**Kick-off: 48-port fibre patch panel, 2U**

Network installers need a panel that ends an incoming optical cable in a 19-inch rack and offers each fibre at a socket. Their racks are full, with equipment directly above and below, so splicing and repair must be done from the front with the panel's body still bolted in.

- 48 single-mode SC/APC ports (IEC 61754-4), each spliced to an incoming fibre. Cords must be changeable by hand, one at a time.
- Rack to IEC 60297: 482.6 mm across the front, M6 screws at 465.1 x 76.2 mm with heads up to 12 mm, 450 mm clear opening. Finished height at most 88.1 mm.
- At most 350 mm behind the rack's front rails, cable entries included, and 40 mm in front when closed.
- At most 9 kg, carried by the front rails alone.
- Opens with one hand at no more than 40 N, and stays open or closed by itself. Every splice and cable fixing must then be reachable with both hands free.
- One or two cables of 10 to 14 mm, with strength members of 2 to 4 mm. A 100 N pull on a cable must not reach the glass.
- Stored fibre bends no tighter than 37.5 mm radius, from the fibre specification.
- The front carries 30 N of patch cords. A port takes a 30 N push.
- Dry, dusty indoor rooms. Idle ports stay clean, and the metalwork can be earthed.

We expect 3,000 a year, sold at a middle price. We are a sheet-metal shop with many variants. Press dies do not pay at this number. Dedicated tooling pays only for small pieces that repeat within the panel or serve its sister products.

# The design

**Getting at the fibres in a full rack**

The neighbours above and below decide the layout. A fixed box with a lift-off lid is the cheapest, but nobody can lift the lid. So the inside must come out of the front, and the cover stays on.

I compare swinging it out with sliding it out. An inner tray that fills the body is about 401 x 252 mm. Pivoted at a front corner, its far rear corner sweeps √(401² + 252²) = 474 mm, more than the 450 mm opening. I would have to cut off a rear corner, where a cable comes in. A drawer keeps the full rectangle, so I take the drawer.

Ports, pigtails, splices and cable fixings all ride on it, so no bare fibre crosses the sliding gap. Only the jacketed cable moves, from a loop left in the rack.

The body is 430 mm wide. With the ears and their screw heads it measures 430 + 2 x (2 + 3.1) = 440.2 mm and passes the opening. Bought ball slides, 35 x 12.7 x 275 mm, have a detent at each end of the stroke, which gives "stays open or closed". Each gets 13.2 mm of side space, so the drawer is 401.2 mm wide.

The stroke follows from the rearmost thing I bring out to the hand, the cable clamp's rear bolt. Its head ends 218.5 mm behind the port plate's face, and the cover's front edge stands level with that face when shut. A 220 mm stroke brings the bolt 1.5 mm clear of the cover. A 150 mm stroke would leave it 68 mm underneath.

**Forty-eight ports and room for fingers**

One row of 48 in 450 mm gives a pitch of 9.4 mm, and an SC adapter is 9.3 mm wide. No finger gets in. Two rows of 24 at 15.4 mm leave 6.1 mm between neighbours, with the rows 33 mm apart. The plate stands 21 mm behind the front of the ears, so the dust caps stay inside that line, and a notch in the cover leaves room for fingers above them.

The plate is 2 mm steel with folded edges. For a 30 N push on a lower port I count only the two 5.7 mm webs beside it, over the 77.5 mm height. The moment is 30 x 24.8 x 52.7 / 77.5 = 506 N mm and the modulus 7.5 mm³, so 67 MPa. DC01 yields at 140 MPa or more. The 2 mm also gives the M2 thread-forming screws five threads, which saves tapping 96 holes.

A shelf below the ports carries the cords, and its upturned lip is the handle. It reaches 33 mm ahead of the ears' front, 35 mm ahead of the rails. With 30 N at the lip, 71 mm from its studs, the stress is 2,130 / 238 = 9 MPa.

**Forty-eight splices**

Splice protectors need a 4 mm pitch. Side by side, 48 of them take 192 mm, but between the pigtail boots and the cable clamps I have 159 mm. So they go into layers. Twenty-four in a tray would take 96 mm, and the tray is 86 mm wide inside. Twelve fit, in two groups of six, so there are four trays at 9 mm pitch under a clear lid.

Loose trays would hang on their fibres while someone works. I hinge each at its rear edge to the one below, where the fibres enter, so that lifting mostly twists them. A latch at each level lets the stack open at any tray, and sprung stays hold up what is above, leaving both hands free. With the drawer 220 mm out, the hinges stand 19 mm in front of the ears' front, so a tray that leans too far back meets the panel above. I estimate that a full stack rests at 45 to 53 degrees and would touch a second such panel at about 60. That must be tested, and so must the stays after creep.

Spare fibre goes round two spools beside the trays. Their barrels are R38 above the foot's rounding, and the coils lie looser, at R42.5 and more, to give slack when a tray swings.

**Keeping the pull off the glass**

A PG16 gland in the drawer's rear wall grips each jacket. The strength member runs straight on into a steel bar, where two M4 bolts press it onto the floor of its hole. At 0.2 N m a bolt presses with about 0.2 / (0.2 x 0.004) = 250 N. Two bolts, two rubbing faces and a friction of 0.2 hold 200 N against the 100 N asked.

With the drawer shut, the pull runs through floor and sides to two front wings, which bear on the ears. With both cables pulled at once, each wing takes 100 N at 25 mm: 2,500 / 20 = 125 MPa, still under the 140 MPa. With the drawer open, a pull above the detents' 25 N closes it. With the trays down the fibres still see nothing; a raised tray would be driven against the cover, with any hand on it. So a sprung catch must lock the drawer when fully out, until a finger releases it; it has to hold 200 N, for both cables at once.

**Ears**

Taking 9 kg at 140 mm behind the rails, the moment is 12.4 N m, or 81 N at each of four rack screws. Ears folded from the body's 1.2 mm sheet would see about 125 MPa, too near yield for a load that never lets up. Separate 2 mm ears see 43 MPa. Being symmetrical, one piece serves both sides.

**Making it**

Base, cover, drawer, plate, shelf and ears are laser cut, folded and powder coated, with one bend radius, the cover's hem apart, and reliefs where bends meet. Body parts are 1.2 mm, which takes clinch nuts; plate, shelf and ears are 2 mm. Nested folds get 0.3 mm a side for coat and bend tolerance.

Trays and spools are moulded in ABS, the lid in clear polycarbonate and the splice holders in silicone. These are the small pieces that repeat or serve the sister panels. Trays and spools are gated under the floor, and 8 mm holes in the drawer take the sprue stubs so that they seat flat. The clamp bars are sawn from flat bar. Adapters with caps, pigtails, slides, glands, fibre clips, the hatch's edge guard and fasteners are bought.

**Assembly**

Clinch parts go in before the coat. The capped adapters are screwed to the plate. Plate, shelf, slides, glands and clamp bars go onto the drawer, then the lowest tray, spools and clips. Holders and the further trays snap in from above, with the lid last. The pigtails are plugged and coiled on the bench. The drawer goes into the base, the slides are screwed fast, and ears and cover follow.

**Check against the brief**

- 48 ports and 48 splice places: met. Changing cords by hand: fingers have 6.1 mm between neighbours and 20 mm between rows; to be tested.
- Rack width and screw pattern: met, 482.6 mm across with slots at 465.1 x 76.2 mm. Screw heads of 12 mm: missed in some racks. The drawer's wings clear 12 mm screw heads by only 0.55 mm before coating, so the panel must be bolted up centred and cup washers do not fit. A rack's screw pitch may also be 1.6 mm short, which brings each head 0.8 mm nearer, so each wing must end 1 mm further in.
- 450 mm opening: met, 440.2 mm before coating.
- Height: met by calculation, 87.84 mm coated. At 88.0 mm in steel, 0.07 mm of powder on each face would bring it to 88.14 mm, against 88.1. So cover and ears stand at 87.7 mm before coating, which leaves 0.9 mm between the cover's hem and the port plate. The 0.26 mm up to the limit is for the bends, to be measured on the first panels.
- Depth: met, 299 mm behind the rails over the glands, or at most 339 mm with the longer slides, and 35 mm in front.
- Mass: about 7.3 kg (sheet steel 6.0, slides 0.5, ports and pigtails 0.3, the rest 0.5), and up to 7.9 kg with the longer slides, base and cover; to be weighed. The ears carry 9 kg by calculation.
- Opening force: 25 N at the detents. Cable drag comes on top; to be tested. The same detents hold the drawer open and shut.
- Access from the front: missed for the gland caps, which are tightened from behind the rack with the drawer shut. Bringing them out in front of the ears would take a 301 mm stroke from 275 mm slides. So the slides must have at least that travel and may be up to 325 mm long, in a base and cover up to 50 mm deeper, which makes at most 339 mm behind the rails, over the earth stud. The drawer then hangs 81 mm further out, and the load on the slides has to be worked out for that. The tray hinges come 19 + 81 = 100 mm in front of the ears, where no panel above stops a raised stack short of upright; what the fibres take when it tips back is to be tested. The cover's edge, which catches such a stack with the 220 mm stroke, is then out of its reach, so what stops it has to be worked out too. Splices are reached. With the 220 mm stroke the clamps' rear bolts stand 15.5 mm behind the ears' front, under any equipment above; with 301 mm they come 65.5 mm in front of it. The gland caps still lie under the 33 mm shelf of a second such panel above, so a spanner must reach them from below. The room for it, there and at the bolts, is to be tested. Hands free: the stays are to be tested.
- Cables of 10 to 14 mm, members of 2 to 4 mm: met. A PG16 gland grips 10 to 14 mm, and the clamp bolts reach to 1.5 mm above the floor of a 5 mm hole. The 100 N pull: clamp and wings hold by calculation with the trays down, to be tested; the 1.2 mm drawer floor under each bar takes the pull from 23 mm up and has still to be worked out. The pull is missed with a tray raised, as long as the catch is lacking.
- Bend radius: missed in part. Spools and tray races hold 37.5 mm. The half turn into the inner splice slots comes down to about R30, and the two tubes that cross to the far spool dip to about R33 in their clips. The clips must move forward until the tubes hold 37.5 mm; how far is to be tried beside the raised trays. The slots would need wider trays in a deeper drawer, so I ask the buyer: may R30 stand there if pigtails and incoming cable have bend-insensitive fibre?
- 30 N of cords: met by calculation for the shelf; the slides, with the drawer out, are to be tested.
- 30 N on a port: met by calculation with the drawer shut. When it is open, a push above 25 N rolls it back, as long as the catch is lacking.
- Clean idle ports: met, with a cap on every port.
- Earthing: base and drawer have a stud each. The other coated pieces and the clamp bars connect to them only through their screws, studs and nuts, and the coat insulates under plain heads and nuts. Serrated washers or masked spots must be added there; to be tested.
- Price: not costed. Parts, folding and the four moulds, spread over 3,000 panels a year, have to be added up before release.

Other weak spots remain. The ears have only 1.25 mm of metal outside their slots, which must become shorter, and their lock hole lies near the bend and may draw oval, so it has to be drilled after folding. The tray latches are light, at about 3 N, and rely on their square hooks; whether these hold in transport is to be tested before the moulds are cut. An SC adapter also fits upside down, so the keyways must be checked on the bench.

The model that follows still has the old slides, depth and clip places, and no catch. These four, the wings, the ear slots and the earth contacts must be put right before release, and the tray moulds wait for the latch test and the buyer's answer on the bends.

design.py (build123d, millimetres) builds the pieces and their assembly, and ends with product, the parts list, where each made piece names the folder of its shop programs. Its other words: bodies: what moves as one, the first standing still; joins: how the copies of a body hold; joints: a tree, each at 0 in the pose drawn; after: joints that move first; holds_by: the pair that keeps a setting, or hand, or load; flexible: thin and springy; stops: copies that meet at the end of a range; followers: pushed along until they touch; cables: drawn only; order: each copy with the way it comes from, and how far; show: about six seconds of the product at work; stands: false if it is held, hung or bolted down; mounted: what a wall, door or bench holds; limbs: a latch, tab or flap that bends as part of its piece; carries: the load of its use; yearly: how many are made in a year; spec: the ratings, loads, sizes and flows of such a product.

FILE: design.py
"""Sliding fibre patch panel: 19 inch, 2U, 48 SC/APC ports, four hinged splice trays."""
from math import asin, atan2, degrees, hypot

from build123d import *


SIDES = (-1, 1)
ON_FLOOR = (Align.CENTER, Align.CENTER, Align.MIN)

# Sheet steel
sheet, heavy, coat = 1.2, 2, 0.07  # ears, adapter plate and shelf take the heavy sheet
bend_r, corner_r, small_r = 1.2, 3, 1
relief, corner_gap = 3, 0.5  # where two bends meet
nest = 0.3  # play a side between nested folds, for the coat and the bend tolerance

# Fasteners, by thread
M2, M3, M4, M5 = 2, 3, 4, 5
clear_d = {M2: 2.3, M3: 4, M4: 5}  # wide enough to set folded and coated pieces
pilot_d = {M2: 1.8, M4: 3.3}  # M2 forms its own thread, M4 is tapped
pan_head, button_head = {M2: (3.5, 1.3), M3: (5.6, 2.4), M4: (8, 3.1)}, (7.6, 2.2)
clinch_hole, clinch_body, clinch_shank = {M3: 4.2, M4: 5.4}, {M3: (6.3, 1.5), M4: (7.9, 2)}, 0.9
stud_l, nut_size, adapter_screw_l = {M3: 10, M5: 12}, {M3: (5.5, 4), M5: (8, 4.7)}, 6
washer_size, washer_t = {M3: (3.2, 7), M5: (5.3, 10)}, {M3: 0.5, M5: 0.6}
bolt_flats, bolt_head, bolt_l = 7, 2.8, 10

# Ears: 2U rack face to IEC 60297, for M6 screws with heads to 12 across
rack_w, height = 482.6, 87.7
rack_pitch_x, rack_pitch_z, ear_slot = 465.1, 76.2, (15, 7)
ear_leg, lock_x, lock_d = 38, 222, 3

# Housing; its origin lies under the middle of the rack face
width, depth = 430, 280
notch_w, recess, floor_front = 377, 21, 26
cover_w, cover_d, hem_l = width - 2 * (sheet + nest), depth - sheet, 335
hem_r = 1.5 * sheet  # the hem is left open by one thickness
hem_w, base_h, short_skirt = 14, 80, 13
ear_screw_y, ear_screw_pitch = (13, 29), 50
cover_screw_x, cover_screw_y, cover_screw_z = 90, (60, 250), 70
hatch, hatch_r, hatch_z, guard_lap, guard_wall = (320, 46), 15, 33, 4, 1  # the cables slide through it

# Ball slides, 11 inch, with a detent at each end of the stroke
slide_l, slide_h, slide_t, slide_front, stroke = 275, 35, 12.7, 1.5, 220
slide_tab = 0.5  # their sprung mounting tabs suit a side space of 12.7 to 13.5
inner_h, member_t, ball_d, ball_pitch, ball_play = 23, 10.7, 5, 26, 0.1
collar_d, collar_h, lug = 6.5, 4, 4
outer_screw_y, inner_screw_y = (50, 150, 250), (40, 115, 190)

# Drawer; its origin is the middle of the floor's lower front edge
ajar = 2
drawer_w, drawer_h, drawer_z = width - 2 * (sheet + slide_t + slide_tab), 81, 4.5
inside_w, mid_z = drawer_w - 2 * sheet, height / 2 - drawer_z
plate_w, plate_h = inside_w - 2 * nest, 77.5
wing_span, wing_h, lock_slot, lock_slot_x = 452, 83.5, (7, 4), 220
shelf_w, shelf_d, shelf_lip = 375, 54, 14
drawer_d, side_h = 252, 68  # the walls stand above the spools
plate_flange, plate_top_flange, plate_screw_y, plate_screw_z = 35, 12, 16, 67
shelf_stud_x, shelf_stud_y = (35, 105, 175), 17
sprue_d, sprue_hole = 4, 8  # holes in the floor take the sprue stubs of the lowest tray and the spools, so that these seat flat

# Ports: SC simplex to IEC 61754-4
columns, port_pitch, rows = 24, 15.4, (26, 59)
sc_body, sc_l, sc_cutout = (9.3, 12.8), 27.4, (9.6, 13.2)
sc_flange, sc_flange_t, sc_flange_r, sc_screw_pitch = 22, 3, 1.5, 18
cap_head, cap_t, cap_pocket = (8.5, 11), 1.5, (4, 7)
cap_stem, cap_tight = 5, 0.06
sc_socket, sc_web, sc_key = (7.4, 9), 2, (2, 6)
sleeve_d, sleeve_l, ferrule_d = 4.6, 14, 2.5
barb, barb_w, barb_z = 0.4, 3, 7
plug_l, boot_l, boot_d, fibre_d = 25, 13, (6, 2.5), 0.9

# Cable entries, on the drawer: PG16 glands to DIN 40430 and strength member anchors
gland_x, gland_z, gland_hole, earth_x = 107, 24, 23, 185
pg_d, pg_pitch, pg_l, pg_nut_flats, pg_nut_h = 22.5, 1.41, 10, 30, 6
gland_bore, gland_flats, gland_d, gland_l, gland_dome = 14, 27, 25, 28, 5
bar, bar_r, bar_h, bar_y, bar_pitch = (10, 25), 4, 33, 208, 13  # the bars stand behind the fibres of the raised trays
rod_hole, bar_thread, bar_pilot = 5, 8.5, 10
cable_d, rod_d, tube_d = 13, 2.5, 2

# Splice trays
wall, root_r, draft, shutoff_draft, play = 2, 0.5, 1, 3, 0.3
trays, tray_y, tray_l, tray_r, tray_h = 4, 124, 180, 46, 9
tray_end, entry_x, wall_r, wall_sweep = tray_l / 2 - tray_r, 80, tray_r - wall, 145
tie_y, tie_z, tie_t, tie_neck, tie_head = 40, 1.5, 1.5, (12, 4.5), (2.5, 7)
tab_l, tab_w, tab_t, tab_x, tab_angle = 7, 10, 2, 28, 30
window_l, window_w, window_bite, well_d, well_wall = 9, 12, 0.6, 10, 1.4
hinge_y, hinge_z, pin_d, pin_flats = 56, 5, 4, 2.8
eye_r, eye_t, eye_throat, eye_mouth = 4.2, 6, 2.4, 3.4
knuckle_x, knuckle_t = entry_x - eye_t - play, 3
stay_angle, stay_bite, stay_ramp, stay_x, stay_w, stay_h, tooth_l = 52, 1.6, (1.4, 1), 65.5, 4, 14.5, 5
leaf_box, leaf_cell, leaf_root, leaf_t, leaf_swing = 28, 7, 42, 3, 4
leaf_y, stay_foot = hinge_y - tooth_l - wall / 2 + stay_bite, stay_h - tray_h + play
catch_l, catch_depth, catch_land, grip_w, grip_angle = 3, 1.3, 0.5, 12, 35
latch_root, latch_x, latch_y, latch_z = -28, -5, -tray_r - catch_l - play, 2.6
latch_w, latch_t, latch_post, latch_swing = 5, 2.5, 3, 5
hook_foot, hook_h, release_l, release_angle = 5.5, 5, 11, 45

# Splice holders, for protectors 2.4 to 3 x 45
holder_y, holder_w, holder_t, holder_h = 25, 26, 1.5, 5.5
holder_slots, slot_pitch, slot_d, slot_throat, slot_mouth = 6, 4, 3, 1.8, 2.8
comb_l, comb_pitch, stagger = 6, 10, 0.7
peg_d, peg_head, peg_seat, peg_pitch = 3, 4.2, 5, 16

# Slack spools and fibre clips
fibre_bend_r, race_r, coil_r, tube_coil_r = 37.5, 40, 42.5, 46  # the loose coils give the slack for swinging a tray
spool_x, spool_pitch = 146, 40
spool_r, spool_h, spool_draft = 38, 65, 1.5
spool_tabs, spool_tab_r, spool_tab_w = 6, 50, 16
clip_x, clip_y, clip_foot, cross_y = (20, 55), 222, (20, 20, 2), 216
clip_ring_r, clip_ring_z, clip_wire_r, clip_ball_r = 10, 12, 1.2, 1.8


def on_sides(span, spots):
    """Places at each (y, z) on two side walls, with z pointing outward."""
    return [Pos(s * span / 2, y, z) * Rot(0, s * 90, 0) for s in SIDES for y, z in spots]


def behind(places, grip):
    """The same places on the far face of the sheets, with z turned round."""
    return [place * Pos(0, 0, -grip) * Rot(180, 0, 0) for place in places]


# Places in the housing
ear_spots = [(y, s * ear_screw_pitch / 2) for y in ear_screw_y for s in SIDES]
ear_screws = on_sides(width + 2 * heavy, [(y, height / 2 + z) for y, z in ear_spots])
cover_screws = on_sides(width, [(y, cover_screw_z) for y in cover_screw_y])
cover_screws += [Pos(s * cover_screw_x, depth, cover_screw_z) * Rot(-90, 0, 0) for s in SIDES]
outer_screws = on_sides(width, [(y, height / 2) for y in outer_screw_y])
base_earth = Pos(earth_x, depth, hatch_z) * Rot(-90, 0, 0)
in_drawer = Pos(0, recess - ajar, drawer_z)
stack = [in_drawer * Pos(0, tray_y, sheet + k * tray_h) for k in range(trays + 1)]

# Places in the drawer
ports = [((i - (columns - 1) / 2) * port_pitch, z) for z in rows for i in range(columns)]
plate_screws = on_sides(drawer_w, [(plate_screw_y, plate_screw_z)])
inner_screws = behind(on_sides(drawer_w, [(y, mid_z) for y in inner_screw_y]), sheet)
adapters = [Pos(x, -sc_flange_t / 2, z) * Rot(90, 0, 0) for x, z in ports]
adapter_screws = [place * Pos(0, s * sc_screw_pitch / 2, sc_flange_t / 2) for place in adapters for s in SIDES]
shelf_studs = [(s * x, shelf_stud_y) for s in SIDES for x in shelf_stud_x]
floor_studs = [(s * tray_end, tray_y) for s in SIDES] + [(s * spool_x, tray_y + e * spool_pitch / 2) for s in SIDES for e in SIDES]
sprue_stubs = [(x, tray_y) for x in (-spool_x, 0, spool_x)]
glands = [Pos(s * gland_x, drawer_d, gland_z) * Rot(-90, 0, 0) for s in SIDES]
anchor_screws = [Pos(s * gland_x, bar_y + e * bar_pitch / 2) for s in SIDES for e in SIDES]
drawer_earth = Pos(0, drawer_d, gland_z) * Rot(-90, 0, 0)

# Places in a tray; the tabs lie on the wall's inner face, with x pointing outward
holders = [Pos(0, s * holder_y, wall) for s in SIDES]
tabs = [Pos(x, 0) * Rot(0, 0, s * turn) * Pos(wall_r - wall / 2, 0)
        for x, turn in ((tray_end, tab_angle), (tab_x, 90), (-tab_x, 90), (-tray_end, 180 - tab_angle)) for s in SIDES]

# Places along a slide
outer_taps = [y - slide_front for y in outer_screw_y]
inner_taps = [y + recess - slide_front for y in inner_screw_y]


def pan(length, breadth, high, thick=sheet):
    """A sheet with four sides folded up; the corners are relieved and left open."""
    notch, slit = 2 * (relief + thick - sheet), 2 * (thick + corner_gap)
    with BuildPart() as part:
        Box(length, breadth, high, align=ON_FLOOR)
        fillet(part.edges().group_by(Axis.Z)[0], bend_r + thick)
        offset(amount=-thick, openings=part.faces().sort_by(Axis.Z)[-1])
        with GridLocations(length, breadth, 2, 2):
            Box(notch, notch, notch, mode=Mode.SUBTRACT)
            Box(slit, slit, 2 * high, mode=Mode.SUBTRACT)
    return part.part


def angle(flange, leg, length, thick):
    """A sheet bent once about z: a flange with round corners along x, a leg along y."""
    with BuildPart() as part:
        with BuildSketch() as section:
            Polygon((0, 0), (flange, 0), (flange, thick), (thick, thick), (thick, leg), (0, leg), align=None)
            fillet(section.vertices().sort_by_distance((thick, thick))[0], bend_r)
            fillet(section.vertices().sort_by_distance((0, 0))[0], bend_r + thick)
        extrude(amount=length / 2, both=True)
        fillet(part.edges().filter_by(Axis.Y).group_by(Axis.X)[-1], corner_r)
    return part.part


def keyhole(d, throat, mouth, high):
    """A round seat under a narrow throat, with a flared mouth."""
    with BuildSketch() as section:
        Circle(d / 2)
        Polygon((0, 0), (throat / 2, 0), (throat / 2, d / 2), (mouth / 2, high), (0, high), align=None)
        mirror(about=Plane.YZ)
    return section.sketch


def make_base():
    """Floor, two sides, and a rear wall with a hatch for the drawer's glands"""
    with BuildPart() as part:
        add(pan(width, 2 * depth, base_h))
        split(bisect_by=Plane.XZ, keep=Keep.BOTTOM)
        Box(width, 2 * floor_front, 2 * relief, mode=Mode.SUBTRACT)
        fillet(part.edges().filter_by(Axis.X).group_by(Axis.Y)[0], corner_r)
        with BuildSketch(Plane.XZ.offset(-depth)), Locations((0, hatch_z)):
            RectangleRounded(*hatch, hatch_r)
        extrude(amount=sheet, mode=Mode.SUBTRACT)
        for places, d in ((ear_screws, clinch_hole[M4]), (cover_screws, clear_d[M3]), (outer_screws, clear_d[M4]), (base_earth, M5)):
            with Locations(places):
                Hole(d / 2, heavy + sheet)
    return part.part


def make_cover():
    """Its skirt drops inside the base's walls and stands on the slides, clear of the ears' screws."""
    with BuildPart() as part:
        with Locations(Pos(0, 0, height) * Rot(0, 180, 0)):
            add(pan(cover_w, 2 * cover_d, (height - slide_h) / 2))
        split(bisect_by=Plane.XZ, keep=Keep.BOTTOM)
        Box(width, 2 * ear_leg, height - short_skirt, align=ON_FLOOR, mode=Mode.SUBTRACT)
        corners = part.edges().filter_by(Axis.X).filter_by_position(Axis.Z, 0, base_h)
        fillet(corners.filter_by_position(Axis.Y, -1, ear_leg + 1), corner_r)
        with BuildSketch():  # the notch leaves room for fingers above the ports
            RectangleRounded(notch_w, 2 * recess, small_r)
            Rectangle(hem_l, 2 * (recess + hem_r))
            with GridLocations(hem_l + sheet, 0, 2, 1):  # a relief at each end of the hem
                Rectangle(sheet, 2 * (recess + relief))
        extrude(amount=height, mode=Mode.SUBTRACT)
        with BuildSketch(Plane.YZ), Locations((recess + hem_w, height - hem_r)):  # the hem stiffens and rounds the notch's edge
            SlotOverall(2 * hem_w, 2 * hem_r)
            SlotOverall(2 * (hem_w - sheet), 2 * (hem_r - sheet), mode=Mode.SUBTRACT)
            Rectangle(hem_w, 2 * hem_r, align=(Align.MIN, Align.CENTER), mode=Mode.SUBTRACT)
        extrude(amount=hem_l / 2, both=True)
        with Locations(cover_screws):
            Hole(clinch_hole[M3] / 2, 3 * sheet)
    return part.part


def make_rack_ear():
    with BuildPart() as part:
        add(angle((rack_w - width) / 2, ear_leg, height, heavy))
        fillet(part.edges().filter_by(Axis.X).group_by(Axis.Y)[-1], small_r)
        with BuildSketch(Plane.XZ):
            with Locations(((rack_pitch_x - width) / 2, 0)), GridLocations(0, rack_pitch_z / 2, 1, 3):
                SlotOverall(*ear_slot)
            with Locations((lock_x - width / 2, 0)):
                Circle(lock_d / 2)  # for a push pin or a wire seal
        extrude(amount=-heavy, mode=Mode.SUBTRACT)
        with Locations(Plane.YZ), Locations(ear_spots):
            Hole(clear_d[M4] / 2)
    return part.part


def make_drawer():
    with BuildPart() as part:
        add(pan(drawer_w, 2 * drawer_d, drawer_h))
        split(bisect_by=Plane.XZ, keep=Keep.BOTTOM)
        with BuildSketch(Plane.YZ):  # the sides fall away behind the plate
            Polygon((plate_flange, drawer_h), (plate_flange + drawer_h - side_h, side_h),
                    (drawer_d, side_h), (drawer_d, drawer_h), align=None)
        extrude(amount=drawer_w, both=True, mode=Mode.SUBTRACT)
        fillet(part.edges().filter_by(Axis.X).filter_by_position(Axis.Y, 1, drawer_d / 2), corner_r)
        with BuildPart() as wings:  # they hide the slides and close on the ears
            with Locations((inside_w / 2, -recess - sheet, drawer_h - wing_h / 2)):
                add(angle((wing_span - inside_w) / 2, recess + sheet, wing_h, sheet))
            Box(drawer_w, relief, 2 * relief, mode=Mode.SUBTRACT)  # relief at the floor's bend
            with BuildSketch(Plane.XZ.offset(recess)), Locations((lock_slot_x, mid_z)):
                SlotOverall(*lock_slot)
            extrude(amount=sheet, mode=Mode.SUBTRACT)
            mirror(wings.part, about=Plane.YZ)
        for places, d in ((plate_screws, clear_d[M3]), (inner_screws, clear_d[M4]), (shelf_studs, clear_d[M3]), (floor_studs, M3),
                          (sprue_stubs, sprue_hole), (glands, gland_hole), (anchor_screws, clear_d[M4]), (drawer_earth, M5)):
            with Locations(places):
                Hole(d / 2, sheet)
    return part.part


def make_adapter_plate():
    with BuildPart() as part:
        with Locations(Pos(0, 0, sheet + plate_h / 2) * Rot(-90, 0, 0)):
            add(pan(plate_w, plate_h, plate_flange, heavy))
        with Locations((0, plate_top_flange + plate_flange / 2, sheet + plate_h)):
            Box(plate_w, plate_flange, 2 * heavy, mode=Mode.SUBTRACT)
        with BuildSketch(Plane.XZ), Locations(ports):
            Rectangle(sc_cutout[0] + 2 * coat, sc_cutout[1] + 2 * coat)
            with GridLocations(0, sc_screw_pitch, 1, 2):
                Circle(pilot_d[M2] / 2)
        extrude(amount=-heavy, mode=Mode.SUBTRACT)
        for places, d in ((plate_screws, clinch_hole[M3]), (shelf_studs, clear_d[M3])):
            with Locations(places):
                Hole(d / 2, 2 * heavy)
    return part.part


def make_cord_shelf():
    with BuildPart() as part:
        with Locations(Pos(0, -shelf_d, 0) * Rot(0, -90, 0)):
            add(angle(shelf_lip, shelf_d + plate_flange, shelf_w, heavy))
        fillet(part.edges().filter_by(Axis.Z).group_by(Axis.Y)[-1], corner_r)
        with Locations(shelf_studs):
            Hole(M3 / 2)
    return part.part


def make_anchor_bar():
    """Stands edge-on to the cable, so the tubes pass beside it; two bolts press the strength member on the solid floor of its hole"""
    with BuildPart() as part:
        with BuildSketch():
            RectangleRounded(*bar, bar_r)
        extrude(amount=bar_h)
        with Locations(Plane.XZ), Locations((0, gland_z)):
            Hole(rod_hole / 2)
        for z, d, deep in ((bar_h, M4, bar_thread), (0, M4, bar_thread), (0, pilot_d[M4], bar_pilot)):
            with Locations((0, 0, z)), GridLocations(0, bar_pitch, 1, 2):
                Hole(d / 2, deep)
    return part.part


def make_tray_lid():
    """A tray's floor and rear wall, with its two hinge knuckles, its catch and a grip at each front corner"""
    mid_knuckle = Plane.YZ.offset(knuckle_x - knuckle_t / 2) * Pos(hinge_y, hinge_z)
    with BuildPart() as part:
        with BuildSketch(), Locations((knuckle_x, wall_r)):  # knuckle
            Rectangle(knuckle_t, hinge_y + corner_r - wall_r, align=(Align.MAX, Align.MIN))
        extrude(amount=tray_h - play, taper=draft)
        fillet(part.edges().sort_by(Axis.Y).filter_by(Axis.X)[-2:], corner_r)
        with BuildSketch(mid_knuckle):  # pin: its flats snap through the eye's throat, and turn across it as the tray opens
            Circle(pin_d / 2)
            Rectangle(pin_flats, pin_d, mode=Mode.INTERSECT)
        extrude(amount=entry_x - mid_knuckle.position.X)
        with BuildSketch(mid_knuckle), PolarLocations(tooth_l / 2, 1, 180 + stay_angle):  # stay tooth, level when the tray is raised
            SlotCenterToCenter(tooth_l, wall)
        extrude(amount=stay_x - mid_knuckle.position.X)
        mirror(about=Plane.YZ)
        with BuildSketch():
            SlotOverall(tray_l, 2 * tray_r)
            Rectangle(2 * entry_x, tray_r, align=(Align.CENTER, Align.MIN))
            with Locations((latch_x, 0)):
                Rectangle(latch_w, tray_r + catch_l, align=(Align.MIN, Align.MAX))
            with Locations([Pos(s * tray_end, 0) * Rot(0, 0, -s * grip_angle) * Pos(s * tray_r, 0) for s in SIDES]):
                RectangleRounded(grip_w, grip_w, corner_r)
        extrude(amount=wall)
        with BuildSketch(Plane.XY.offset(wall)), Locations((0, wall_r)):
            Rectangle(2 * entry_x, wall)
        extrude(amount=tray_h - wall, taper=draft)
    return part.part


def tray_windows():
    """The room under each tab, open through the tray's floor."""
    with BuildPart() as part:
        with BuildSketch(), Locations(tabs), Locations((window_bite - window_l / 2, 0)):
            Rectangle(window_l, window_w)
        extrude(amount=tray_h - tab_t, taper=shutoff_draft)
    return part.part


def tray_corners():
    """At each rear corner of a tray: an eye and a sprung stay for the next tray, and a tongue for a tie."""
    top, eye_z = tray_h - play, tray_h + hinge_z
    with BuildPart() as part:
        with BuildSketch(Plane.YZ.offset(entry_x)):  # eye, on a strut
            Polygon((wall_r, 1.5 * wall), (hinge_y, eye_z - pin_d / 2), (hinge_y - pin_d, eye_z), (tray_r, top), (wall_r, top), align=None)
            with Locations((hinge_y, eye_z)):
                Circle(eye_r)
                add(keyhole(pin_d + play, eye_throat, eye_mouth, eye_r), mode=Mode.SUBTRACT)
        extrude(amount=-eye_t - 2 * play)
        with Locations((0, hinge_y, top)):  # side play for the next tray's knuckle
            Box(2 * (entry_x - eye_t), tray_r, 2 * tray_h, align=ON_FLOOR, mode=Mode.SUBTRACT)
        with BuildSketch(), Locations((leaf_box, leaf_y)):  # stay: a spring leaf behind the rear wall, rooted in a stiff box
            Rectangle(leaf_root - leaf_box, leaf_y - wall_r, align=(Align.MIN, Align.MAX))
            Rectangle(stay_x + stay_w - leaf_box, leaf_t, align=(Align.MIN, Align.MAX))
            with Locations((wall, -leaf_t), (leaf_root - leaf_box - small_r, -leaf_t)):
                RectangleRounded(leaf_cell, leaf_y - leaf_t - wall_r - wall / 2, small_r, align=(Align.MIN, Align.MAX), mode=Mode.SUBTRACT)
        extrude(amount=top, taper=draft)
        with BuildSketch(Plane.XY.offset(wall)), Locations((leaf_root - wall, wall_r)):  # the wall is thicker from stay to knuckle, where raised trays twist it
            Rectangle(knuckle_x - leaf_root, tray_r - wall_r, align=Align.MIN)
        extrude(amount=top - wall, taper=draft)
        with Locations((stay_x - small_r, leaf_y - leaf_t)):  # room for the head of the stay below
            Box(stay_w + small_r, leaf_t, stay_foot, align=Align.MIN, mode=Mode.SUBTRACT)
        with BuildSketch(Plane.YZ.offset(stay_x)), Locations((leaf_y, 0)):  # head: the tooth clicks past it and rests on its ramp
            Polygon((-leaf_t, stay_foot), (0, stay_foot), (0, stay_h - stay_ramp[1]), (-stay_ramp[0], stay_h), (-leaf_t, stay_h), align=None)
        extrude(amount=stay_w)
        with BuildSketch(Plane.XY.offset(tie_z)), Locations((entry_x, tie_y)):  # raised tongue: a tie passes under it and round the entering fibres
            Rectangle(*tie_neck)
            with Locations((tie_neck[0] / 2, 0)):
                RectangleRounded(*tie_head, small_r)
        extrude(amount=tie_t)
        mirror(about=Plane.YZ)
    return part.part

def make_splice_tray():
    """Holds twelve splices; the next tray snaps into its eyes and under its latch, and rests on its stays when raised"""
    with BuildPart() as part:
        add(make_tray_lid())
        with BuildSketch(Plane.XY.offset(wall)):  # wall, with an entry beside each hinge
            with BuildLine():
                Line((-tray_end, -wall_r), (tray_end, -wall_r))
                for s in SIDES:
                    CenterArc((s * tray_end, 0), wall_r, -90, s * wall_sweep)
                offset(amount=wall / 2)
            make_face()
            with GridLocations(2 * tray_end, 0, 2, 1):  # wells keep the fibre off the nuts
                Circle(well_d / 2 + well_wall)
                Circle(well_d / 2, mode=Mode.SUBTRACT)
        extrude(amount=tray_h - wall, taper=draft)
        floor = part.faces().filter_by_position(Axis.Z, wall - play, wall + play).sort_by(SortBy.AREA)[-1]
        fillet(floor.edges().filter_by(Edge.is_interior), root_r)
        add(tray_corners())
        with GridLocations(2 * tray_end, 0, 2, 1):
            Hole(clear_d[M3] / 2)
        with Locations(behind(holders, wall)), GridLocations(peg_pitch, peg_pitch, 2, 2):
            CounterBoreHole(peg_d / 2, peg_seat / 2, wall / 2)
        with BuildSketch(Plane.XY.offset(tray_h)), Locations(tabs), Locations((wall / 2, 0)):  # tabs
            RectangleRounded(tab_l + wall / 2, tab_w, small_r, align=(Align.MAX, Align.CENTER))
        extrude(amount=-tab_t)
        add(tray_windows(), mode=Mode.SUBTRACT)
        with BuildSketch(), Locations((latch_root, -wall_r)):  # latch: a post, and a spring arm that ends in a release tab
            Rectangle(latch_post, latch_t - latch_y - wall_r, align=Align.MAX)
        extrude(amount=tray_h, taper=draft)
        with BuildSketch(Plane.XY.offset(latch_z)) as arm, Locations((latch_x + latch_w, latch_y)):
            Rectangle(latch_x + latch_w - latch_root + latch_post, latch_t, align=Align.MAX)
            Rectangle(release_l, latch_t, rotation=-release_angle, align=(Align.MIN, Align.MAX))
            fillet(arm.vertices().sort_by(Axis.Y)[:2], small_r)
        extrude(amount=tray_h - play - latch_z, taper=draft)
        fillet(part.edges().sort_by_distance((latch_root, latch_y, (latch_z + tray_h) / 2))[0], small_r)
        with Locations((latch_x - 2 * play, latch_y)):  # room for the hook of the tray below, and between the tabs
            Box(2 * release_l, release_l, hook_foot, align=(Align.MIN, Align.MAX, Align.MIN), mode=Mode.SUBTRACT)
        with BuildSketch(Plane.YZ.offset(latch_x)), Locations((latch_y, tray_h)):  # hook, square below and with a lead-in above
            foot, seat, nose = hook_foot - tray_h, wall + play / 2, play + catch_depth
            Polygon((-latch_t, foot), (0, foot), (0, seat), (nose, seat), (nose, seat + catch_land), (0, hook_h), (-latch_t, hook_h), align=None)
        extrude(amount=latch_w)
    return part.part


def make_splice_holder():
    """Three soft, staggered combs grip six protectors under their lips; four barbed pegs snap into the tray's floor"""
    with BuildPart() as part:
        for k in (-1, 0, 1):
            with BuildSketch(Plane.YZ.offset(k * comb_pitch)):
                Rectangle(holder_w, holder_h, align=(Align.CENTER, Align.MIN))
                with Locations(((abs(k) - 0.5) * stagger, holder_t + slot_d / 2)), GridLocations(slot_pitch, 0, holder_slots, 1):
                    add(keyhole(slot_d, slot_throat, slot_mouth, holder_h - holder_t - slot_d / 2), mode=Mode.SUBTRACT)
            extrude(amount=comb_l / 2, both=True)
        Box(2 * comb_pitch, holder_w, holder_t - play, align=ON_FLOOR)
        with Locations(Rot(180, 0, 0)), GridLocations(peg_pitch, peg_pitch, 2, 2):
            Cylinder(peg_d / 2, wall / 2, align=ON_FLOOR)
            with Locations((0, 0, wall / 2)):
                Cone(peg_head / 2, (peg_d - play) / 2, wall / 2, align=ON_FLOOR)
    return part.part


def make_slack_spool():
    """Stores spare pigtail and tube under its tabs"""
    with BuildPart() as part:
        with BuildSketch():
            Circle(spool_r)
        extrude(amount=spool_h, taper=-spool_draft)
        fillet(part.edges().sort_by(Axis.Z)[0], 1.5 * wall)
        offset(amount=-wall, openings=part.faces().sort_by(Axis.Z)[-1])
        with BuildSketch(Plane.XY.offset(spool_h)):
            with PolarLocations(spool_tab_r / 2, spool_tabs):
                RectangleRounded(spool_tab_r, spool_tab_w, corner_r)
            Circle(spool_r, mode=Mode.SUBTRACT)
        extrude(amount=-wall)
        roots = part.edges().filter_by_position(Axis.Z, spool_h - wall - play, spool_h - wall + play).filter_by(GeomType.CIRCLE)
        fillet(roots.group_by(SortBy.RADIUS)[-1], root_r)
        with GridLocations(0, spool_pitch, 1, 2):
            Hole(clear_d[M3] / 2)
    return part.part


# Bought parts
def make_sc_adapter():
    with BuildPart() as part:
        Box(*sc_body, sc_l / 2, align=ON_FLOOR)
        with BuildSketch():
            RectangleRounded(sc_body[0], sc_flange, sc_flange_r)
            with GridLocations(0, sc_screw_pitch, 1, 2):
                Circle(clear_d[M2] / 2, mode=Mode.SUBTRACT)
        extrude(amount=sc_flange_t / 2)
        with Locations((0, 0, sc_web / 2)):
            Box(*sc_socket, sc_l, align=ON_FLOOR, mode=Mode.SUBTRACT)
        with Locations((sc_body[0] / 2, 0, sc_l / 2 - sc_key[1])):
            Box(sc_body[0], *sc_key, align=ON_FLOOR, mode=Mode.SUBTRACT)
        with Locations((0, 0, barb_z)), GridLocations(0, sc_socket[1], 1, 2):
            Cylinder(barb, barb_w, rotation=(0, 90, 0))
        Cylinder(sleeve_d / 2, sleeve_l / 2, align=ON_FLOOR)
        Hole(ferrule_d / 2)
        mirror(about=Plane.XY)
    return part.part


def make_dust_cap():
    with BuildPart() as part:
        with BuildSketch():
            RectangleRounded(*cap_head, small_r)
            Rectangle(*cap_pocket, mode=Mode.SUBTRACT)
        extrude(amount=cap_t)
        with BuildSketch():
            Rectangle(sc_socket[0] + cap_tight, sc_socket[1] + cap_tight)
        extrude(amount=-cap_stem)
    return part.part


def make_pigtail_plug():
    """From the ferrule's tip along z"""
    with BuildPart() as part:
        with Locations((0, 0, sc_web / 2)):
            Box(*sc_socket, plug_l - sc_web / 2, align=ON_FLOOR)
        Hole((sleeve_d + play) / 2, sleeve_l / 2 + play)
        Cylinder(ferrule_d / 2, plug_l, align=ON_FLOOR)
        with Locations((0, 0, barb_z)), GridLocations(0, sc_socket[1], 1, 2):
            Box(barb_w + play, 2 * barb + play, 2 * barb, mode=Mode.SUBTRACT)
        with Locations((sc_socket[0] / 2, 0, sc_l / 2 - sc_key[1] + play)):
            Box(sc_body[0] - sc_socket[0], sc_key[0] - play, sc_key[1], align=ON_FLOOR)
        with Locations((0, 0, plug_l)):
            Cone(boot_d[0] / 2, boot_d[1] / 2, boot_l, align=ON_FLOOR)
    return part.part


def slide_member(high, inside, track_r, track_mode, taps, lug_y, proud=0):
    """A channel along y with its back on x = 0, tapped collars and a pair of stop lugs."""
    with BuildPart() as part:
        with BuildSketch(Plane.XZ):
            Rectangle(member_t, high, align=(Align.MIN, Align.CENTER))
            with Locations((sheet, 0)):
                Rectangle(slide_t, inside, align=(Align.MIN, Align.CENTER), mode=Mode.SUBTRACT)
            with Locations((slide_t / 2, 0)), GridLocations(0, ball_pitch, 1, 2):
                Circle(track_r, mode=track_mode)
        extrude(amount=-slide_l)
        with BuildSketch(Plane.YZ), Locations((lug_y, 0)), GridLocations(0, collar_d + 2 * lug, 1, 2):
            Rectangle(lug, lug)
        extrude(amount=slide_t - collar_h)
        with Locations(Plane.YZ), Locations([(y, 0, -proud) for y in taps]):
            Cylinder(collar_d / 2, collar_h + proud, align=ON_FLOOR)
            Hole(M4 / 2)
    return part.part


def make_slide_outer():
    return slide_member(slide_h, ball_pitch, ball_d / 2 + ball_play, Mode.SUBTRACT, outer_taps, lug)


def make_slide_inner():
    return slide_member(inner_h, inner_h - 2 * sheet, ball_d / 2, Mode.ADD, inner_taps, 2 * lug + stroke, slide_tab)


def make_cable_gland():
    with BuildPart() as part:
        Cylinder(gland_d / 2, gland_l, align=ON_FLOOR)
        fillet(part.edges().sort_by(Axis.Z)[-1], gland_dome)
        with Locations((0, 0, 0), (0, 0, gland_l / 2)):
            add(make_nut(gland_bore, gland_flats, pg_nut_h))
        Cylinder(pg_d / 2, 2 * pg_l)
        Hole(gland_bore / 2)
    return part.part


def make_fibre_clip():
    """Leads tubes from one gland across to the far spool"""
    with BuildPart() as part:
        Box(*clip_foot, align=ON_FLOOR)
        with Locations((0, 0, clip_ring_z)):
            Torus(clip_ring_r, clip_wire_r, rotation=(0, 90, 0))
        with Locations((0, 0, clip_ring_z + clip_ring_r + clip_wire_r)), GridLocations(0, 4 * clip_wire_r, 1, 2):
            Sphere(clip_ball_r)
    return part.part


def make_edge_guard():
    """A grommet strip round the hatch"""
    with BuildPart() as part:
        for grow, thick, mode in ((guard_lap, sheet + 2 * guard_wall, Mode.ADD), (guard_lap, sheet, Mode.SUBTRACT),
                                  (0, sheet, Mode.ADD), (-guard_wall, sheet + 2 * guard_wall, Mode.SUBTRACT)):
            with BuildSketch(Plane.XZ):
                RectangleRounded(hatch[0] + 2 * grow, hatch[1] + 2 * grow, hatch_r + grow)
            extrude(amount=thick / 2, both=True, mode=mode)
    return part.part


def make_screw(d, length, head=None):
    across, high = head or pan_head[d]
    with BuildPart() as part:
        Cylinder(across / 2, high, align=ON_FLOOR)
        fillet(part.edges().sort_by(Axis.Z)[-1], high / 2)
        with BuildSketch(Plane.XY.offset(high)):
            Rectangle(d, d / 4)
            Rectangle(d / 4, d)
        extrude(amount=-high / 2, mode=Mode.SUBTRACT)
        with Locations((0, 0, -length)):
            Cylinder(d / 2, length, align=ON_FLOOR)
    return part.part


def make_nut(d, flats, high):
    with BuildPart() as part:
        with BuildSketch():
            RegularPolygon(flats / 2, 6, major_radius=False)
        extrude(amount=high)
        Hole(d / 2)
    return part.part


def make_bolt():
    with BuildPart() as part:
        with BuildSketch():
            RegularPolygon(bolt_flats / 2, 6, major_radius=False)
        extrude(amount=bolt_head)
        with Locations((0, 0, -bolt_l)):
            Cylinder(M4 / 2, bolt_l, align=ON_FLOOR)
    return part.part


def make_ring(bore, across, high):
    with BuildPart() as part:
        Cylinder(across / 2, high, align=ON_FLOOR)
        Hole(bore / 2)
    return part.part


def make_clinch_nut(d):
    across, high = clinch_body[d]
    with BuildPart() as part:
        Cylinder(across / 2, high, align=ON_FLOOR)
        Cylinder(clinch_hole[d] / 2, 2 * clinch_shank)
        Hole(d / 2)
    return part.part


def make_stud(d):
    with BuildPart() as part:
        Cylinder(d / 2, stud_l[d], align=ON_FLOOR)
    return part.part


if __name__ == "__main__":
    ear, anchor, tray, spool = make_rack_ear(), make_anchor_bar(), make_splice_tray(), make_slack_spool()
    adapter, cap, plug, clip = make_sc_adapter(), make_dust_cap(), make_pigtail_plug(), make_fibre_clip()
    outer, inner, holder, bolt = make_slide_outer(), make_slide_inner(), make_splice_holder(), make_bolt()
    gland, gland_nut = make_cable_gland(), make_nut(pg_d, pg_nut_flats, pg_nut_h)
    stud, earth_stud, clinch_3, clinch_4 = make_stud(M3), make_stud(M5), make_clinch_nut(M3), make_clinch_nut(M4)
    washer, earth_washer = (make_ring(*washer_size[d], washer_t[d]) for d in (M3, M5))
    nut, earth_nut = (make_nut(d, *nut_size[d]) for d in (M3, M5))
    m2x6, m3x5, m3x6 = make_screw(M2, adapter_screw_l), make_screw(M3, 5), make_screw(M3, 6)
    m4x6, m4x8, button = make_screw(M4, 6), make_screw(M4, 8), make_screw(M4, 8, button_head)
    earths = [base_earth, in_drawer * drawer_earth]
    assembly = Compound(children=[
        Pos() * make_base(),  # Base-1
        Pos() * make_cover(),  # Cover-1
        *[Pos(s * width / 2, 0, height / 2) * Rot(0, 90 - s * 90, 0) * ear for s in SIDES],  # Rack ear
        in_drawer * make_drawer(),  # Drawer-1
        in_drawer * make_adapter_plate(),  # Adapter plate-1
        in_drawer * Pos(0, 0, -heavy) * make_cord_shelf(),  # Cord shelf-1
        *[place * tray for place in stack[:-1]],  # Splice tray
        stack[-1] * make_tray_lid(),  # Tray lid-1
        *[stack[0] * Pos(s * spool_x, 0) * spool for s in SIDES],  # Slack spool
        *[level * place * holder for level in stack[:-1] for place in holders],  # Splice holder
        *[in_drawer * Pos(s * gland_x, bar_y, sheet) * anchor for s in SIDES],  # Anchor bar
        *[in_drawer * place * adapter for place in adapters],  # SC adapter
        *[in_drawer * place * Pos(0, 0, sc_l / 2) * cap for place in adapters],  # Dust cap
        *[in_drawer * place * plug for place in behind(adapters, 0)],  # Pigtail plug
        *[in_drawer * Pos(s * x, clip_y, sheet) * clip for s in SIDES for x in clip_x],  # Fibre clip
        Pos(0, depth - sheet / 2, hatch_z) * make_edge_guard(),  # Edge guard-1
        *[Pos(s * (width / 2 - sheet), slide_front, height / 2) * Rot(0, 90 + s * 90, 0) * outer for s in SIDES],  # Slide outer
        *[Pos(s * (drawer_w / 2 + slide_tab), slide_front - ajar, height / 2) * Rot(0, 90 - s * 90, 0) * inner for s in SIDES],  # Slide inner
        *[in_drawer * place * gland for place in glands],  # Cable gland
        *[in_drawer * place * gland_nut for place in behind(glands, sheet)],  # Gland nut
        *[place * clinch_4 for place in behind(ear_screws, heavy + sheet)],  # Clinch nut M4
        *[place * clinch_3 for place in behind(cover_screws[:4], 2 * sheet + nest) + behind(cover_screws[4:], 2 * sheet)],  # Clinch nut M3
        *[in_drawer * place * clinch_3 for place in behind(plate_screws, sheet + nest + heavy)],  # Clinch nut M3
        *[in_drawer * Pos(x, y, -heavy) * stud for x, y in shelf_studs],  # Stud
        *[in_drawer * Pos(x, y) * stud for x, y in floor_studs],  # Stud
        *[in_drawer * Pos(x, y, sheet + wall) * washer for x, y in floor_studs],  # Washer
        *[in_drawer * Pos(x, y, sheet + heavy) * nut for x, y in shelf_studs],  # Nut
        *[in_drawer * Pos(x, y, sheet + wall + washer_t[M3]) * nut for x, y in floor_studs],  # Nut
        *[place * Pos(0, 0, -sheet) * earth_stud for place in earths],  # Earth stud
        *[place * earth_washer for place in earths],  # Earth washer
        *[place * Pos(0, 0, washer_t[M5]) * earth_nut for place in earths],  # Earth nut
        *[in_drawer * place * m2x6 for place in adapter_screws],  # Adapter screw
        *[place * m3x5 for place in cover_screws],  # Case screw
        *[in_drawer * place * m3x6 for place in plate_screws],  # Plate screw
        *[place * m4x6 for place in outer_screws],  # Slide screw
        *[in_drawer * place * m4x6 for place in inner_screws],  # Slide screw
        *[place * m4x8 for place in ear_screws],  # Ear screw
        *[in_drawer * place * button for place in behind(anchor_screws, 0)],  # Anchor screw
        *[in_drawer * place * Pos(0, 0, sheet + bar_h) * bolt for place in anchor_screws[:2]],  # Clamp screw
        *[in_drawer * place * Pos(0, 0, gland_z + rod_d / 2 + bolt_l) * bolt for place in anchor_screws[2:]],  # Clamp screw
    ])

LEFT, RIGHT, FRONT, REAR, ABOVE, BELOW = (-1, 0, 0), (1, 0, 0), (0, -1, 0), (0, 1, 0), (0, 0, 1), (0, 0, -1)
levels = ["drawer", "tray 2", "tray 3", "tray 4", "lid"]  # the body at each level of the stack
pulled = stroke - ajar


def copies(name, first, last):
    return [f"{name}-{n}" for n in range(first, last + 1)]


def put(names, way, travel=20):
    return {"put": names, "from": way, "travel": travel}


def put_sides(name, first, last, ways=(LEFT, RIGHT)):
    names = copies(name, first, last)
    return put(names[:len(names) // 2], ways[0], 10), put(names[len(names) // 2:], ways[1], 10)


def hinge(level):
    return (stack[level] * Pos(0, hinge_y, hinge_z)).position


def lean(level):
    """How far a level can swing beyond its stays, with nothing racked above, until the lid rests on the cover's hem."""
    back, up = recess + hem_r - hinge(level).Y + pulled, height - hem_r - hinge(level).Z
    return round(degrees(atan2(up, -back) - asin(((trays - level) * tray_h + wall - hinge_z + hem_r) / hypot(back, up))), 1)


def on_arc(side, centre, radius, heading, high, body="drawer"):
    """A fibre's place and way on an arc, from the middle of the lowest tray; side -1 mirrors it."""
    way = Vector(1, 0).rotate(Axis.Z, heading)
    at = Vector(centre) + Vector(way.Y, -way.X) * radius
    return [body, stack[0].position + (side * at.X, at.Y, high), (side * way.X, way.Y, 0)]


def pigtail(n):
    """From the plug of port n, one and a half turns round the nearer spool, then round its tray"""
    (x, z), (level, strand) = ports[n], divmod(n, 2 * holder_slots)
    s, (layer, lane) = (1 if x > 0 else -1), divmod(strand, 3)
    out, start, lay = lane * fibre_d, z - sheet, level * tray_h + tie_z + tie_t + (layer + 0.5) * fibre_d
    bend = Vector(abs(x) + fibre_bend_r, plug_l + boot_l - sc_flange_t / 2 - tray_y)
    reach = Vector(spool_x, 0) - bend
    meet = degrees(atan2(reach.Y, reach.X) - asin((fibre_bend_r + coil_r + out) / reach.length))
    race = ((1, 180), (-1, 180), (-1, 270), (-1, 0), (1, 0), (1, 90))
    return {"d": fibre_d, "finish": "yellow plastic", "through": [
        *[on_arc(s, bend, -fibre_bend_r, heading, start) for heading in (90, meet)],
        *[on_arc(s, (spool_x, 0), coil_r + out, meet + (540 - meet) * k / 6, start + (lay - start) * k / 6) for k in range(7)],
        *[on_arc(s, (end * tray_end, 0), race_r + out, heading, lay, levels[level]) for end, heading in race]]}


def tube(level):
    """From the right gland, past the anchor bar or across through the clips, round a spool, to the tray's other entry"""
    s, rise, lay = (-1) ** level, level // 2 * tube_d, level * tray_h + tie_z + tie_t + tube_d / 2
    start, run, lane, across = gland_z - sheet + (level - 1.5) * tube_d, clip_ring_z + rise, spool_x - tube_coil_r, cross_y - tray_y
    mouth = (gland_x - rod_d - fibre_bend_r, across + fibre_bend_r)
    past = [on_arc(1, (lane, bar_y + bar_pitch / 2 - tray_y), 0, 270, start)]
    over = [on_arc(1, mouth, -fibre_bend_r, 180, run),
            *[on_arc(-1, (lane - fibre_bend_r, across - fibre_bend_r), -fibre_bend_r, heading, run) for heading in (0, 270)]]
    return {"d": tube_d, "finish": "blue plastic", "through": [
        on_arc(1, mouth, -fibre_bend_r, 270, start), *(past if s > 0 else over),
        *[on_arc(s, (spool_x, 0), tube_coil_r, 270 + 90 * k, run + (lay - run) * k / 3) for k in range(4)],
        on_arc(s, (entry_x - tie_neck[0], race_r - (tube_d + fibre_d) / 2), 0, 180, lay, levels[level])]}


def on_gland_axis(d, finish, *ends):
    return {"d": d, "finish": finish, "through": [on_arc(1, (gland_x, y - tray_y), 0, 270, gland_z - sheet) for y in ends]}


def slide(grams, taps, proud=0):
    return {"bought": f"three-member ball-bearing drawer slide {slide_h} x {slide_t} x {slide_l}, travel {stroke}, with hold-in and hold-out detents",
            "material": "steel", "finish": "zinc steel", "grams": grams,
            "threads": [{"male": False, "d": M4, "pitch": 0.7, "from": (-proud, y, 0), "to": (collar_h, y, 0)} for y in taps]}


BLACK_STEEL = {"material": "steel DC01", "finish": "#2b2b2b paint"}
GREEN_PBT = {"material": "PBT", "finish": "#38ec58 plastic"}
leaves = [*copies("Splice tray", 1, trays), "Tray lid-1"]
sockets, caps, plugs = (copies(name, 1, len(ports)) for name in ("SC adapter", "Dust cap", "Pigtail plug"))
port_screws = copies("Adapter screw", 1, len(adapter_screws))
combs = [copies("Splice holder", 2 * k + 1, 2 * k + 2) for k in range(trays)] + [[]]
stays = [(f"{side} stay {k + 1}", k, s) for k in range(trays) for side, s in zip(("left", "right"), SIDES)]

product = {
    "name": "Sliding fibre patch panel, 2U, 48 SC ports",
    "yearly": 3000,
    "pieces": {
        "Base": {"folder": "base", **BLACK_STEEL},
        "Cover": {"folder": "cover", **BLACK_STEEL},
        "Rack ear": {"folder": "rack_ear", **BLACK_STEEL},
        "Drawer": {"folder": "drawer", **BLACK_STEEL},
        "Adapter plate": {"folder": "adapter_plate", **BLACK_STEEL},
        "Cord shelf": {"folder": "cord_shelf", **BLACK_STEEL},
        "Anchor bar": {"folder": "anchor_bar", "material": "mild steel S235", "finish": "zinc steel"},
        "Splice tray": {"folder": "splice_tray", "material": "ABS", "finish": "white plastic"},
        "Tray lid": {"folder": "tray_lid", "material": "PC", "finish": "clear"},
        "Splice holder": {"folder": "splice_holder", "material": "silicone", "finish": "#c0392b plastic"},
        "Slack spool": {"folder": "slack_spool", "material": "ABS", "finish": "white plastic"},
        "SC adapter": {"bought": "SC/APC simplex fibre adapter with flange, IEC 61754-4", **GREEN_PBT, "grams": 3},
        "Dust cap": {"bought": "SC adapter dust cap", "material": "PP", "finish": "black plastic", "grams": 0.4},
        "Pigtail plug": {"bought": "SC/APC single-mode fibre pigtail, 0.9 mm x 1.5 m", **GREEN_PBT, "grams": 3},
        "Fibre clip": {"bought": "self-adhesive twist-lock clip", "material": "PA6", "finish": "white plastic", "grams": 1.3},
        "Edge guard": {"bought": "clip-on grommet strip for 1.2 mm sheet", "material": "PVC", "finish": "black plastic", "grams": 10, "flexible": True},
        "Slide outer": slide(130, outer_taps),
        "Slide inner": slide(110, inner_taps, slide_tab),
        "Cable gland": {"bought": "nylon cable gland PG16", "material": "PA6", "finish": "black plastic", "grams": 14,
                        "threads": [{"male": True, "d": pg_d, "pitch": pg_pitch, "from": (0, 0, 0), "to": (0, 0, -pg_l)}]},
        "Gland nut": {"bought": "nylon lock nut PG16", "material": "PA6", "finish": "black plastic", "grams": 3,
                      "threads": [{"male": False, "d": pg_d, "pitch": pg_pitch, "from": (0, 0, 0), "to": (0, 0, pg_nut_h)}]},
        "Clinch nut M4": {"bought": "CLINCH M4"},
        "Clinch nut M3": {"bought": "CLINCH M3"},

        "Stud": {"bought": "STUD M3x10"},
        "Washer": {"bought": "ISO7089 M3"},
        "Nut": {"bought": "ISO10511 M3"},
        "Earth stud": {"bought": "STUD M5x12"},  # on base and drawer, for the installer's bonding leads to the rack
        "Earth washer": {"bought": "serrated lock washer DIN 6798 A5.3", "material": "steel", "finish": "zinc steel", "grams": 0.3},
        "Earth nut": {"bought": "ISO4032 M5"},
        "Adapter screw": {"bought": "thread-forming pan head screw M2x6", "material": "steel", "finish": "blackened steel", "grams": 0.2,
                          "threads": [{"male": True, "d": M2, "pitch": -0.4, "from": (0, 0, 0), "to": (0, 0, -adapter_screw_l)}]},
        "Case screw": {"bought": "ISO7045 M3x5", "finish": "blackened steel"},
        "Plate screw": {"bought": "ISO7045 M3x6", "finish": "blackened steel"},  # with a locking patch
        "Slide screw": {"bought": "ISO7045 M4x6", "finish": "blackened steel"},  # with a locking patch
        "Ear screw": {"bought": "ISO7045 M4x8", "finish": "blackened steel"},
        "Anchor screw": {"bought": "ISO7380 M4x8"},  # with a hexagon socket and a locking patch
        "Clamp screw": {"bought": "ISO4017 M4x10"},  # set to 0.2 N m on a rod of 2 to 4; those of the spare entry are parked tight
    },
    "bodies": {
        "housing": ["Base-1"],
        "drawer": ["Drawer-1", "Adapter plate-1", "Cord shelf-1", "Splice tray-1", *combs[0], *copies("Slack spool", 1, 2), *copies("Fibre clip", 1, 4),
                   *sockets, *caps, *plugs, *port_screws, *copies("Stud", 1, 12), *copies("Nut", 1, 12), *copies("Washer", 1, 6),
                   *copies("Slide inner", 1, 2), *copies("Slide screw", 7, 12), *copies("Plate screw", 1, 2), *copies("Clinch nut M3", 7, 8),
                   *copies("Cable gland", 1, 2), *copies("Gland nut", 1, 2), "Earth stud-2", "Earth washer-2", "Earth nut-2",
                   *copies("Anchor bar", 1, 2), *copies("Anchor screw", 1, 4), *copies("Clamp screw", 1, 4)],
        **{levels[k]: [leaves[k], *combs[k]] for k in range(1, trays + 1)},
    },
    "joins": [
        # Nuts and studs are self-clinching: the sheet flows into their knurl and undercut
        *[[name, "Base-1", "press"] for name in copies("Clinch nut M4", 1, 8) + ["Earth stud-1"]],
        *[[name, "Cover-1", "press"] for name in copies("Clinch nut M3", 1, 6)],
        *[[name, "Adapter plate-1", "press"] for name in copies("Clinch nut M3", 7, 8)],
        *[[name, "Cord shelf-1", "press"] for name in copies("Stud", 1, 6)],
        *[[name, "Drawer-1", "press"] for name in copies("Stud", 7, 12) + ["Earth stud-2"]],
        *[[name, "Drawer-1", "glue"] for name in copies("Fibre clip", 1, 4)],  # by their own foam tape
        ["Edge guard-1", "Base-1", "clamp"],
        *[[name, leaves[k], "snap"] for k in range(trays) for name in (*combs[k], leaves[k + 1])],  # holders' pegs, and hinge pins
        *[[*pair, "press"] for pair in zip(caps, sockets)],  # held by soft ribs, and pulled out by hand for a cord
        *[[*pair, "snap"] for pair in zip(plugs, sockets)],  # the adapter's sprung arms let go when the grip is pulled
    ],
    "joints": [
        # The detents hold with 25 N, shut and fully out; the slides are set to catch as the wings meet the ears
        {"name": "pull", "type": "slide", "on": "housing", "moves": "drawer", "at": (0, recess, height / 2), "axis": FRONT,
         "range": [-ajar, pulled], "holds_by": ["Slide outer-1", "Slide inner-1"]},
        # Only the latch whose tab is drawn forward lets go; the trays above it rise as one, and the stays hold them up
        *[{"name": levels[k], "type": "hinge", "on": levels[k - 1], "moves": levels[k], "at": hinge(k), "axis": LEFT, "range": [0, lean(k)],
           "after": {"pull": pulled, f"latch {k}": latch_swing}, "holds_by": [f"right stay {k}", leaves[k]]} for k in range(1, trays + 1)],
    ],
    "limbs": [
        *[{"name": f"latch {k + 1}", "of": leaves[k], "axis": BELOW, "range": [0, latch_swing],
           "box": [(latch_root + small_r, latch_y - release_l, latch_z - play), (latch_x + latch_w + release_l, -tray_r - play, 2 * tray_h)],
           "at": (stack[k] * Pos(latch_root + small_r, latch_y - latch_t / 2, latch_z)).position} for k in range(trays)],
        *[{"name": name, "of": leaves[k], "axis": (0, 0, -s), "range": [0, leaf_swing],
           "box": list(zip(sorted((s * leaf_root, s * (stay_x + stay_w + play))), (tray_r + play, leaf_y + play / 2), (-play, 2 * tray_h))),
           "at": (stack[k] * Pos(s * leaf_root, leaf_y - leaf_t / 2)).position} for name, k, s in stays],
    ],
    "followers": [{"joint": name, "between": [name, leaves[k + 1]], "toward": -1} for name, k, _ in stays],
    "stops": [
        {"joint": "pull", "at": -ajar, "between": ["Drawer-1", "Rack ear-1"]},
        {"joint": "pull", "at": pulled, "between": ["Slide inner-1", "Slide outer-1"]},
        *[{"joint": levels[k], "at": 0, "between": [leaves[k], leaves[k - 1]]} for k in range(1, trays + 1)],
        *[{"joint": levels[k], "at": lean(k), "between": ["Tray lid-1", "Cover-1"]} for k in range(1, trays + 1)],
    ],
    "cables": [
        *[pigtail(n) for n in range(len(ports))],
        # The installer's cable rides with the drawer, from a loop in the rack: its jacket, strength member and tubes
        on_gland_axis(cable_d, "black plastic", drawer_d + 2 * gland_l, drawer_d), on_gland_axis(rod_d, "white plastic", drawer_d, bar_y - bar_pitch),
        *[tube(level) for level in range(trays)],
    ],
    "order": [
        {"put": ["Base-1"]},  # all clinch parts go in before the powder coat
        *put_sides("Clinch nut M4", 1, 8, (RIGHT, LEFT)), put(["Earth stud-1"], FRONT), put(["Earth washer-1"], REAR), put(["Earth nut-1"], REAR),
        put(["Edge guard-1"], REAR),
        {"group": "shelf", "steps": [{"put": ["Cord shelf-1"]}, put(copies("Stud", 1, 6), BELOW)]},
        {"group": "plate", "steps": [
            {"put": ["Adapter plate-1"]}, *put_sides("Clinch nut M3", 7, 8, (RIGHT, LEFT)),
            put(sockets, FRONT), put(caps, FRONT), put(port_screws, FRONT)]},  # the adapters come capped
        {"group": "drawer", "steps": [
            {"put": ["Drawer-1"]}, put(copies("Stud", 7, 12), BELOW), put(["Earth stud-2"], FRONT),
            put(["Earth washer-2"], REAR), put(["Earth nut-2"], REAR),
            put(["@plate"], ABOVE, height), put(["@shelf"], BELOW), put(copies("Nut", 1, 6), ABOVE), *put_sides("Plate screw", 1, 2),
            put(["Slide outer-1", "Slide inner-1"], LEFT), put(["Slide outer-2", "Slide inner-2"], RIGHT),
            *put_sides("Slide screw", 7, 12, (RIGHT, LEFT)),
            put(copies("Cable gland", 1, 2), REAR), put(copies("Gland nut", 1, 2), FRONT),
            put(copies("Anchor bar", 1, 2), ABOVE, height), put(copies("Anchor screw", 1, 4), BELOW), put(copies("Clamp screw", 1, 4), ABOVE),
            put(["Splice tray-1", *copies("Slack spool", 1, 2), *copies("Fibre clip", 1, 4)], ABOVE, height),
            put(copies("Washer", 1, 6), ABOVE), put(copies("Nut", 7, 12), ABOVE),
            *[put(names, ABOVE) for k in range(trays) for names in (combs[k], [leaves[k + 1]])],
            put(plugs, REAR)]},  # the trays are swung up in turn to lay in their pigtails
        put(["@drawer"], FRONT, depth + 2 * gland_l), *put_sides("Slide screw", 1, 6), *put_sides("Rack ear", 1, 2), *put_sides("Ear screw", 1, 8),
        {"group": "cover", "steps": [
            {"put": ["Cover-1"]}, *put_sides("Clinch nut M3", 1, 4, (RIGHT, LEFT)), put(copies("Clinch nut M3", 5, 6), FRONT)]},
        put(["@cover"], ABOVE, height), *put_sides("Case screw", 1, 4), put(copies("Case screw", 5, 6), REAR),
    ],
    "show": [
        {"move": {"pull": pulled}, "seconds": 1.4},
        {"move": {"latch 4": latch_swing}, "seconds": 0.2}, {"move": {"lid": lean(4)}, "seconds": 0.7}, {"move": {"lid": 0}, "seconds": 0.6},
        {"move": {"latch 4": 0, "latch 2": latch_swing}, "seconds": 0.2}, {"move": {"tray 3": stay_angle}, "seconds": 0.6},
        {"move": {"latch 2": 0}, "seconds": 0.4}, {"move": {"latch 2": latch_swing}, "seconds": 0.3}, {"move": {"tray 3": 0}, "seconds": 0.5},
        {"move": {"latch 2": 0}, "seconds": 0.2}, {"move": {"pull": 0}, "seconds": 1.2},
    ],
    "carries": [{"on": ["Cord shelf-1"], "newtons": 30}],
    "stands": False,
    "mounted": copies("Rack ear", 1, 2),
    "spec": {"size": [rack_w, None, height],
             "mates": [["Rack ear-1", "rack 19"], ["Rack ear-2", "rack 19"]],  # the two ears make the pattern together
             "work": [{"drive": "pull", "by": "hand", "out": "pull", "travel": stroke}],
             "loads": [{"on": "Anchor bar-1", "newtons": 100, "way": REAR}]},
}
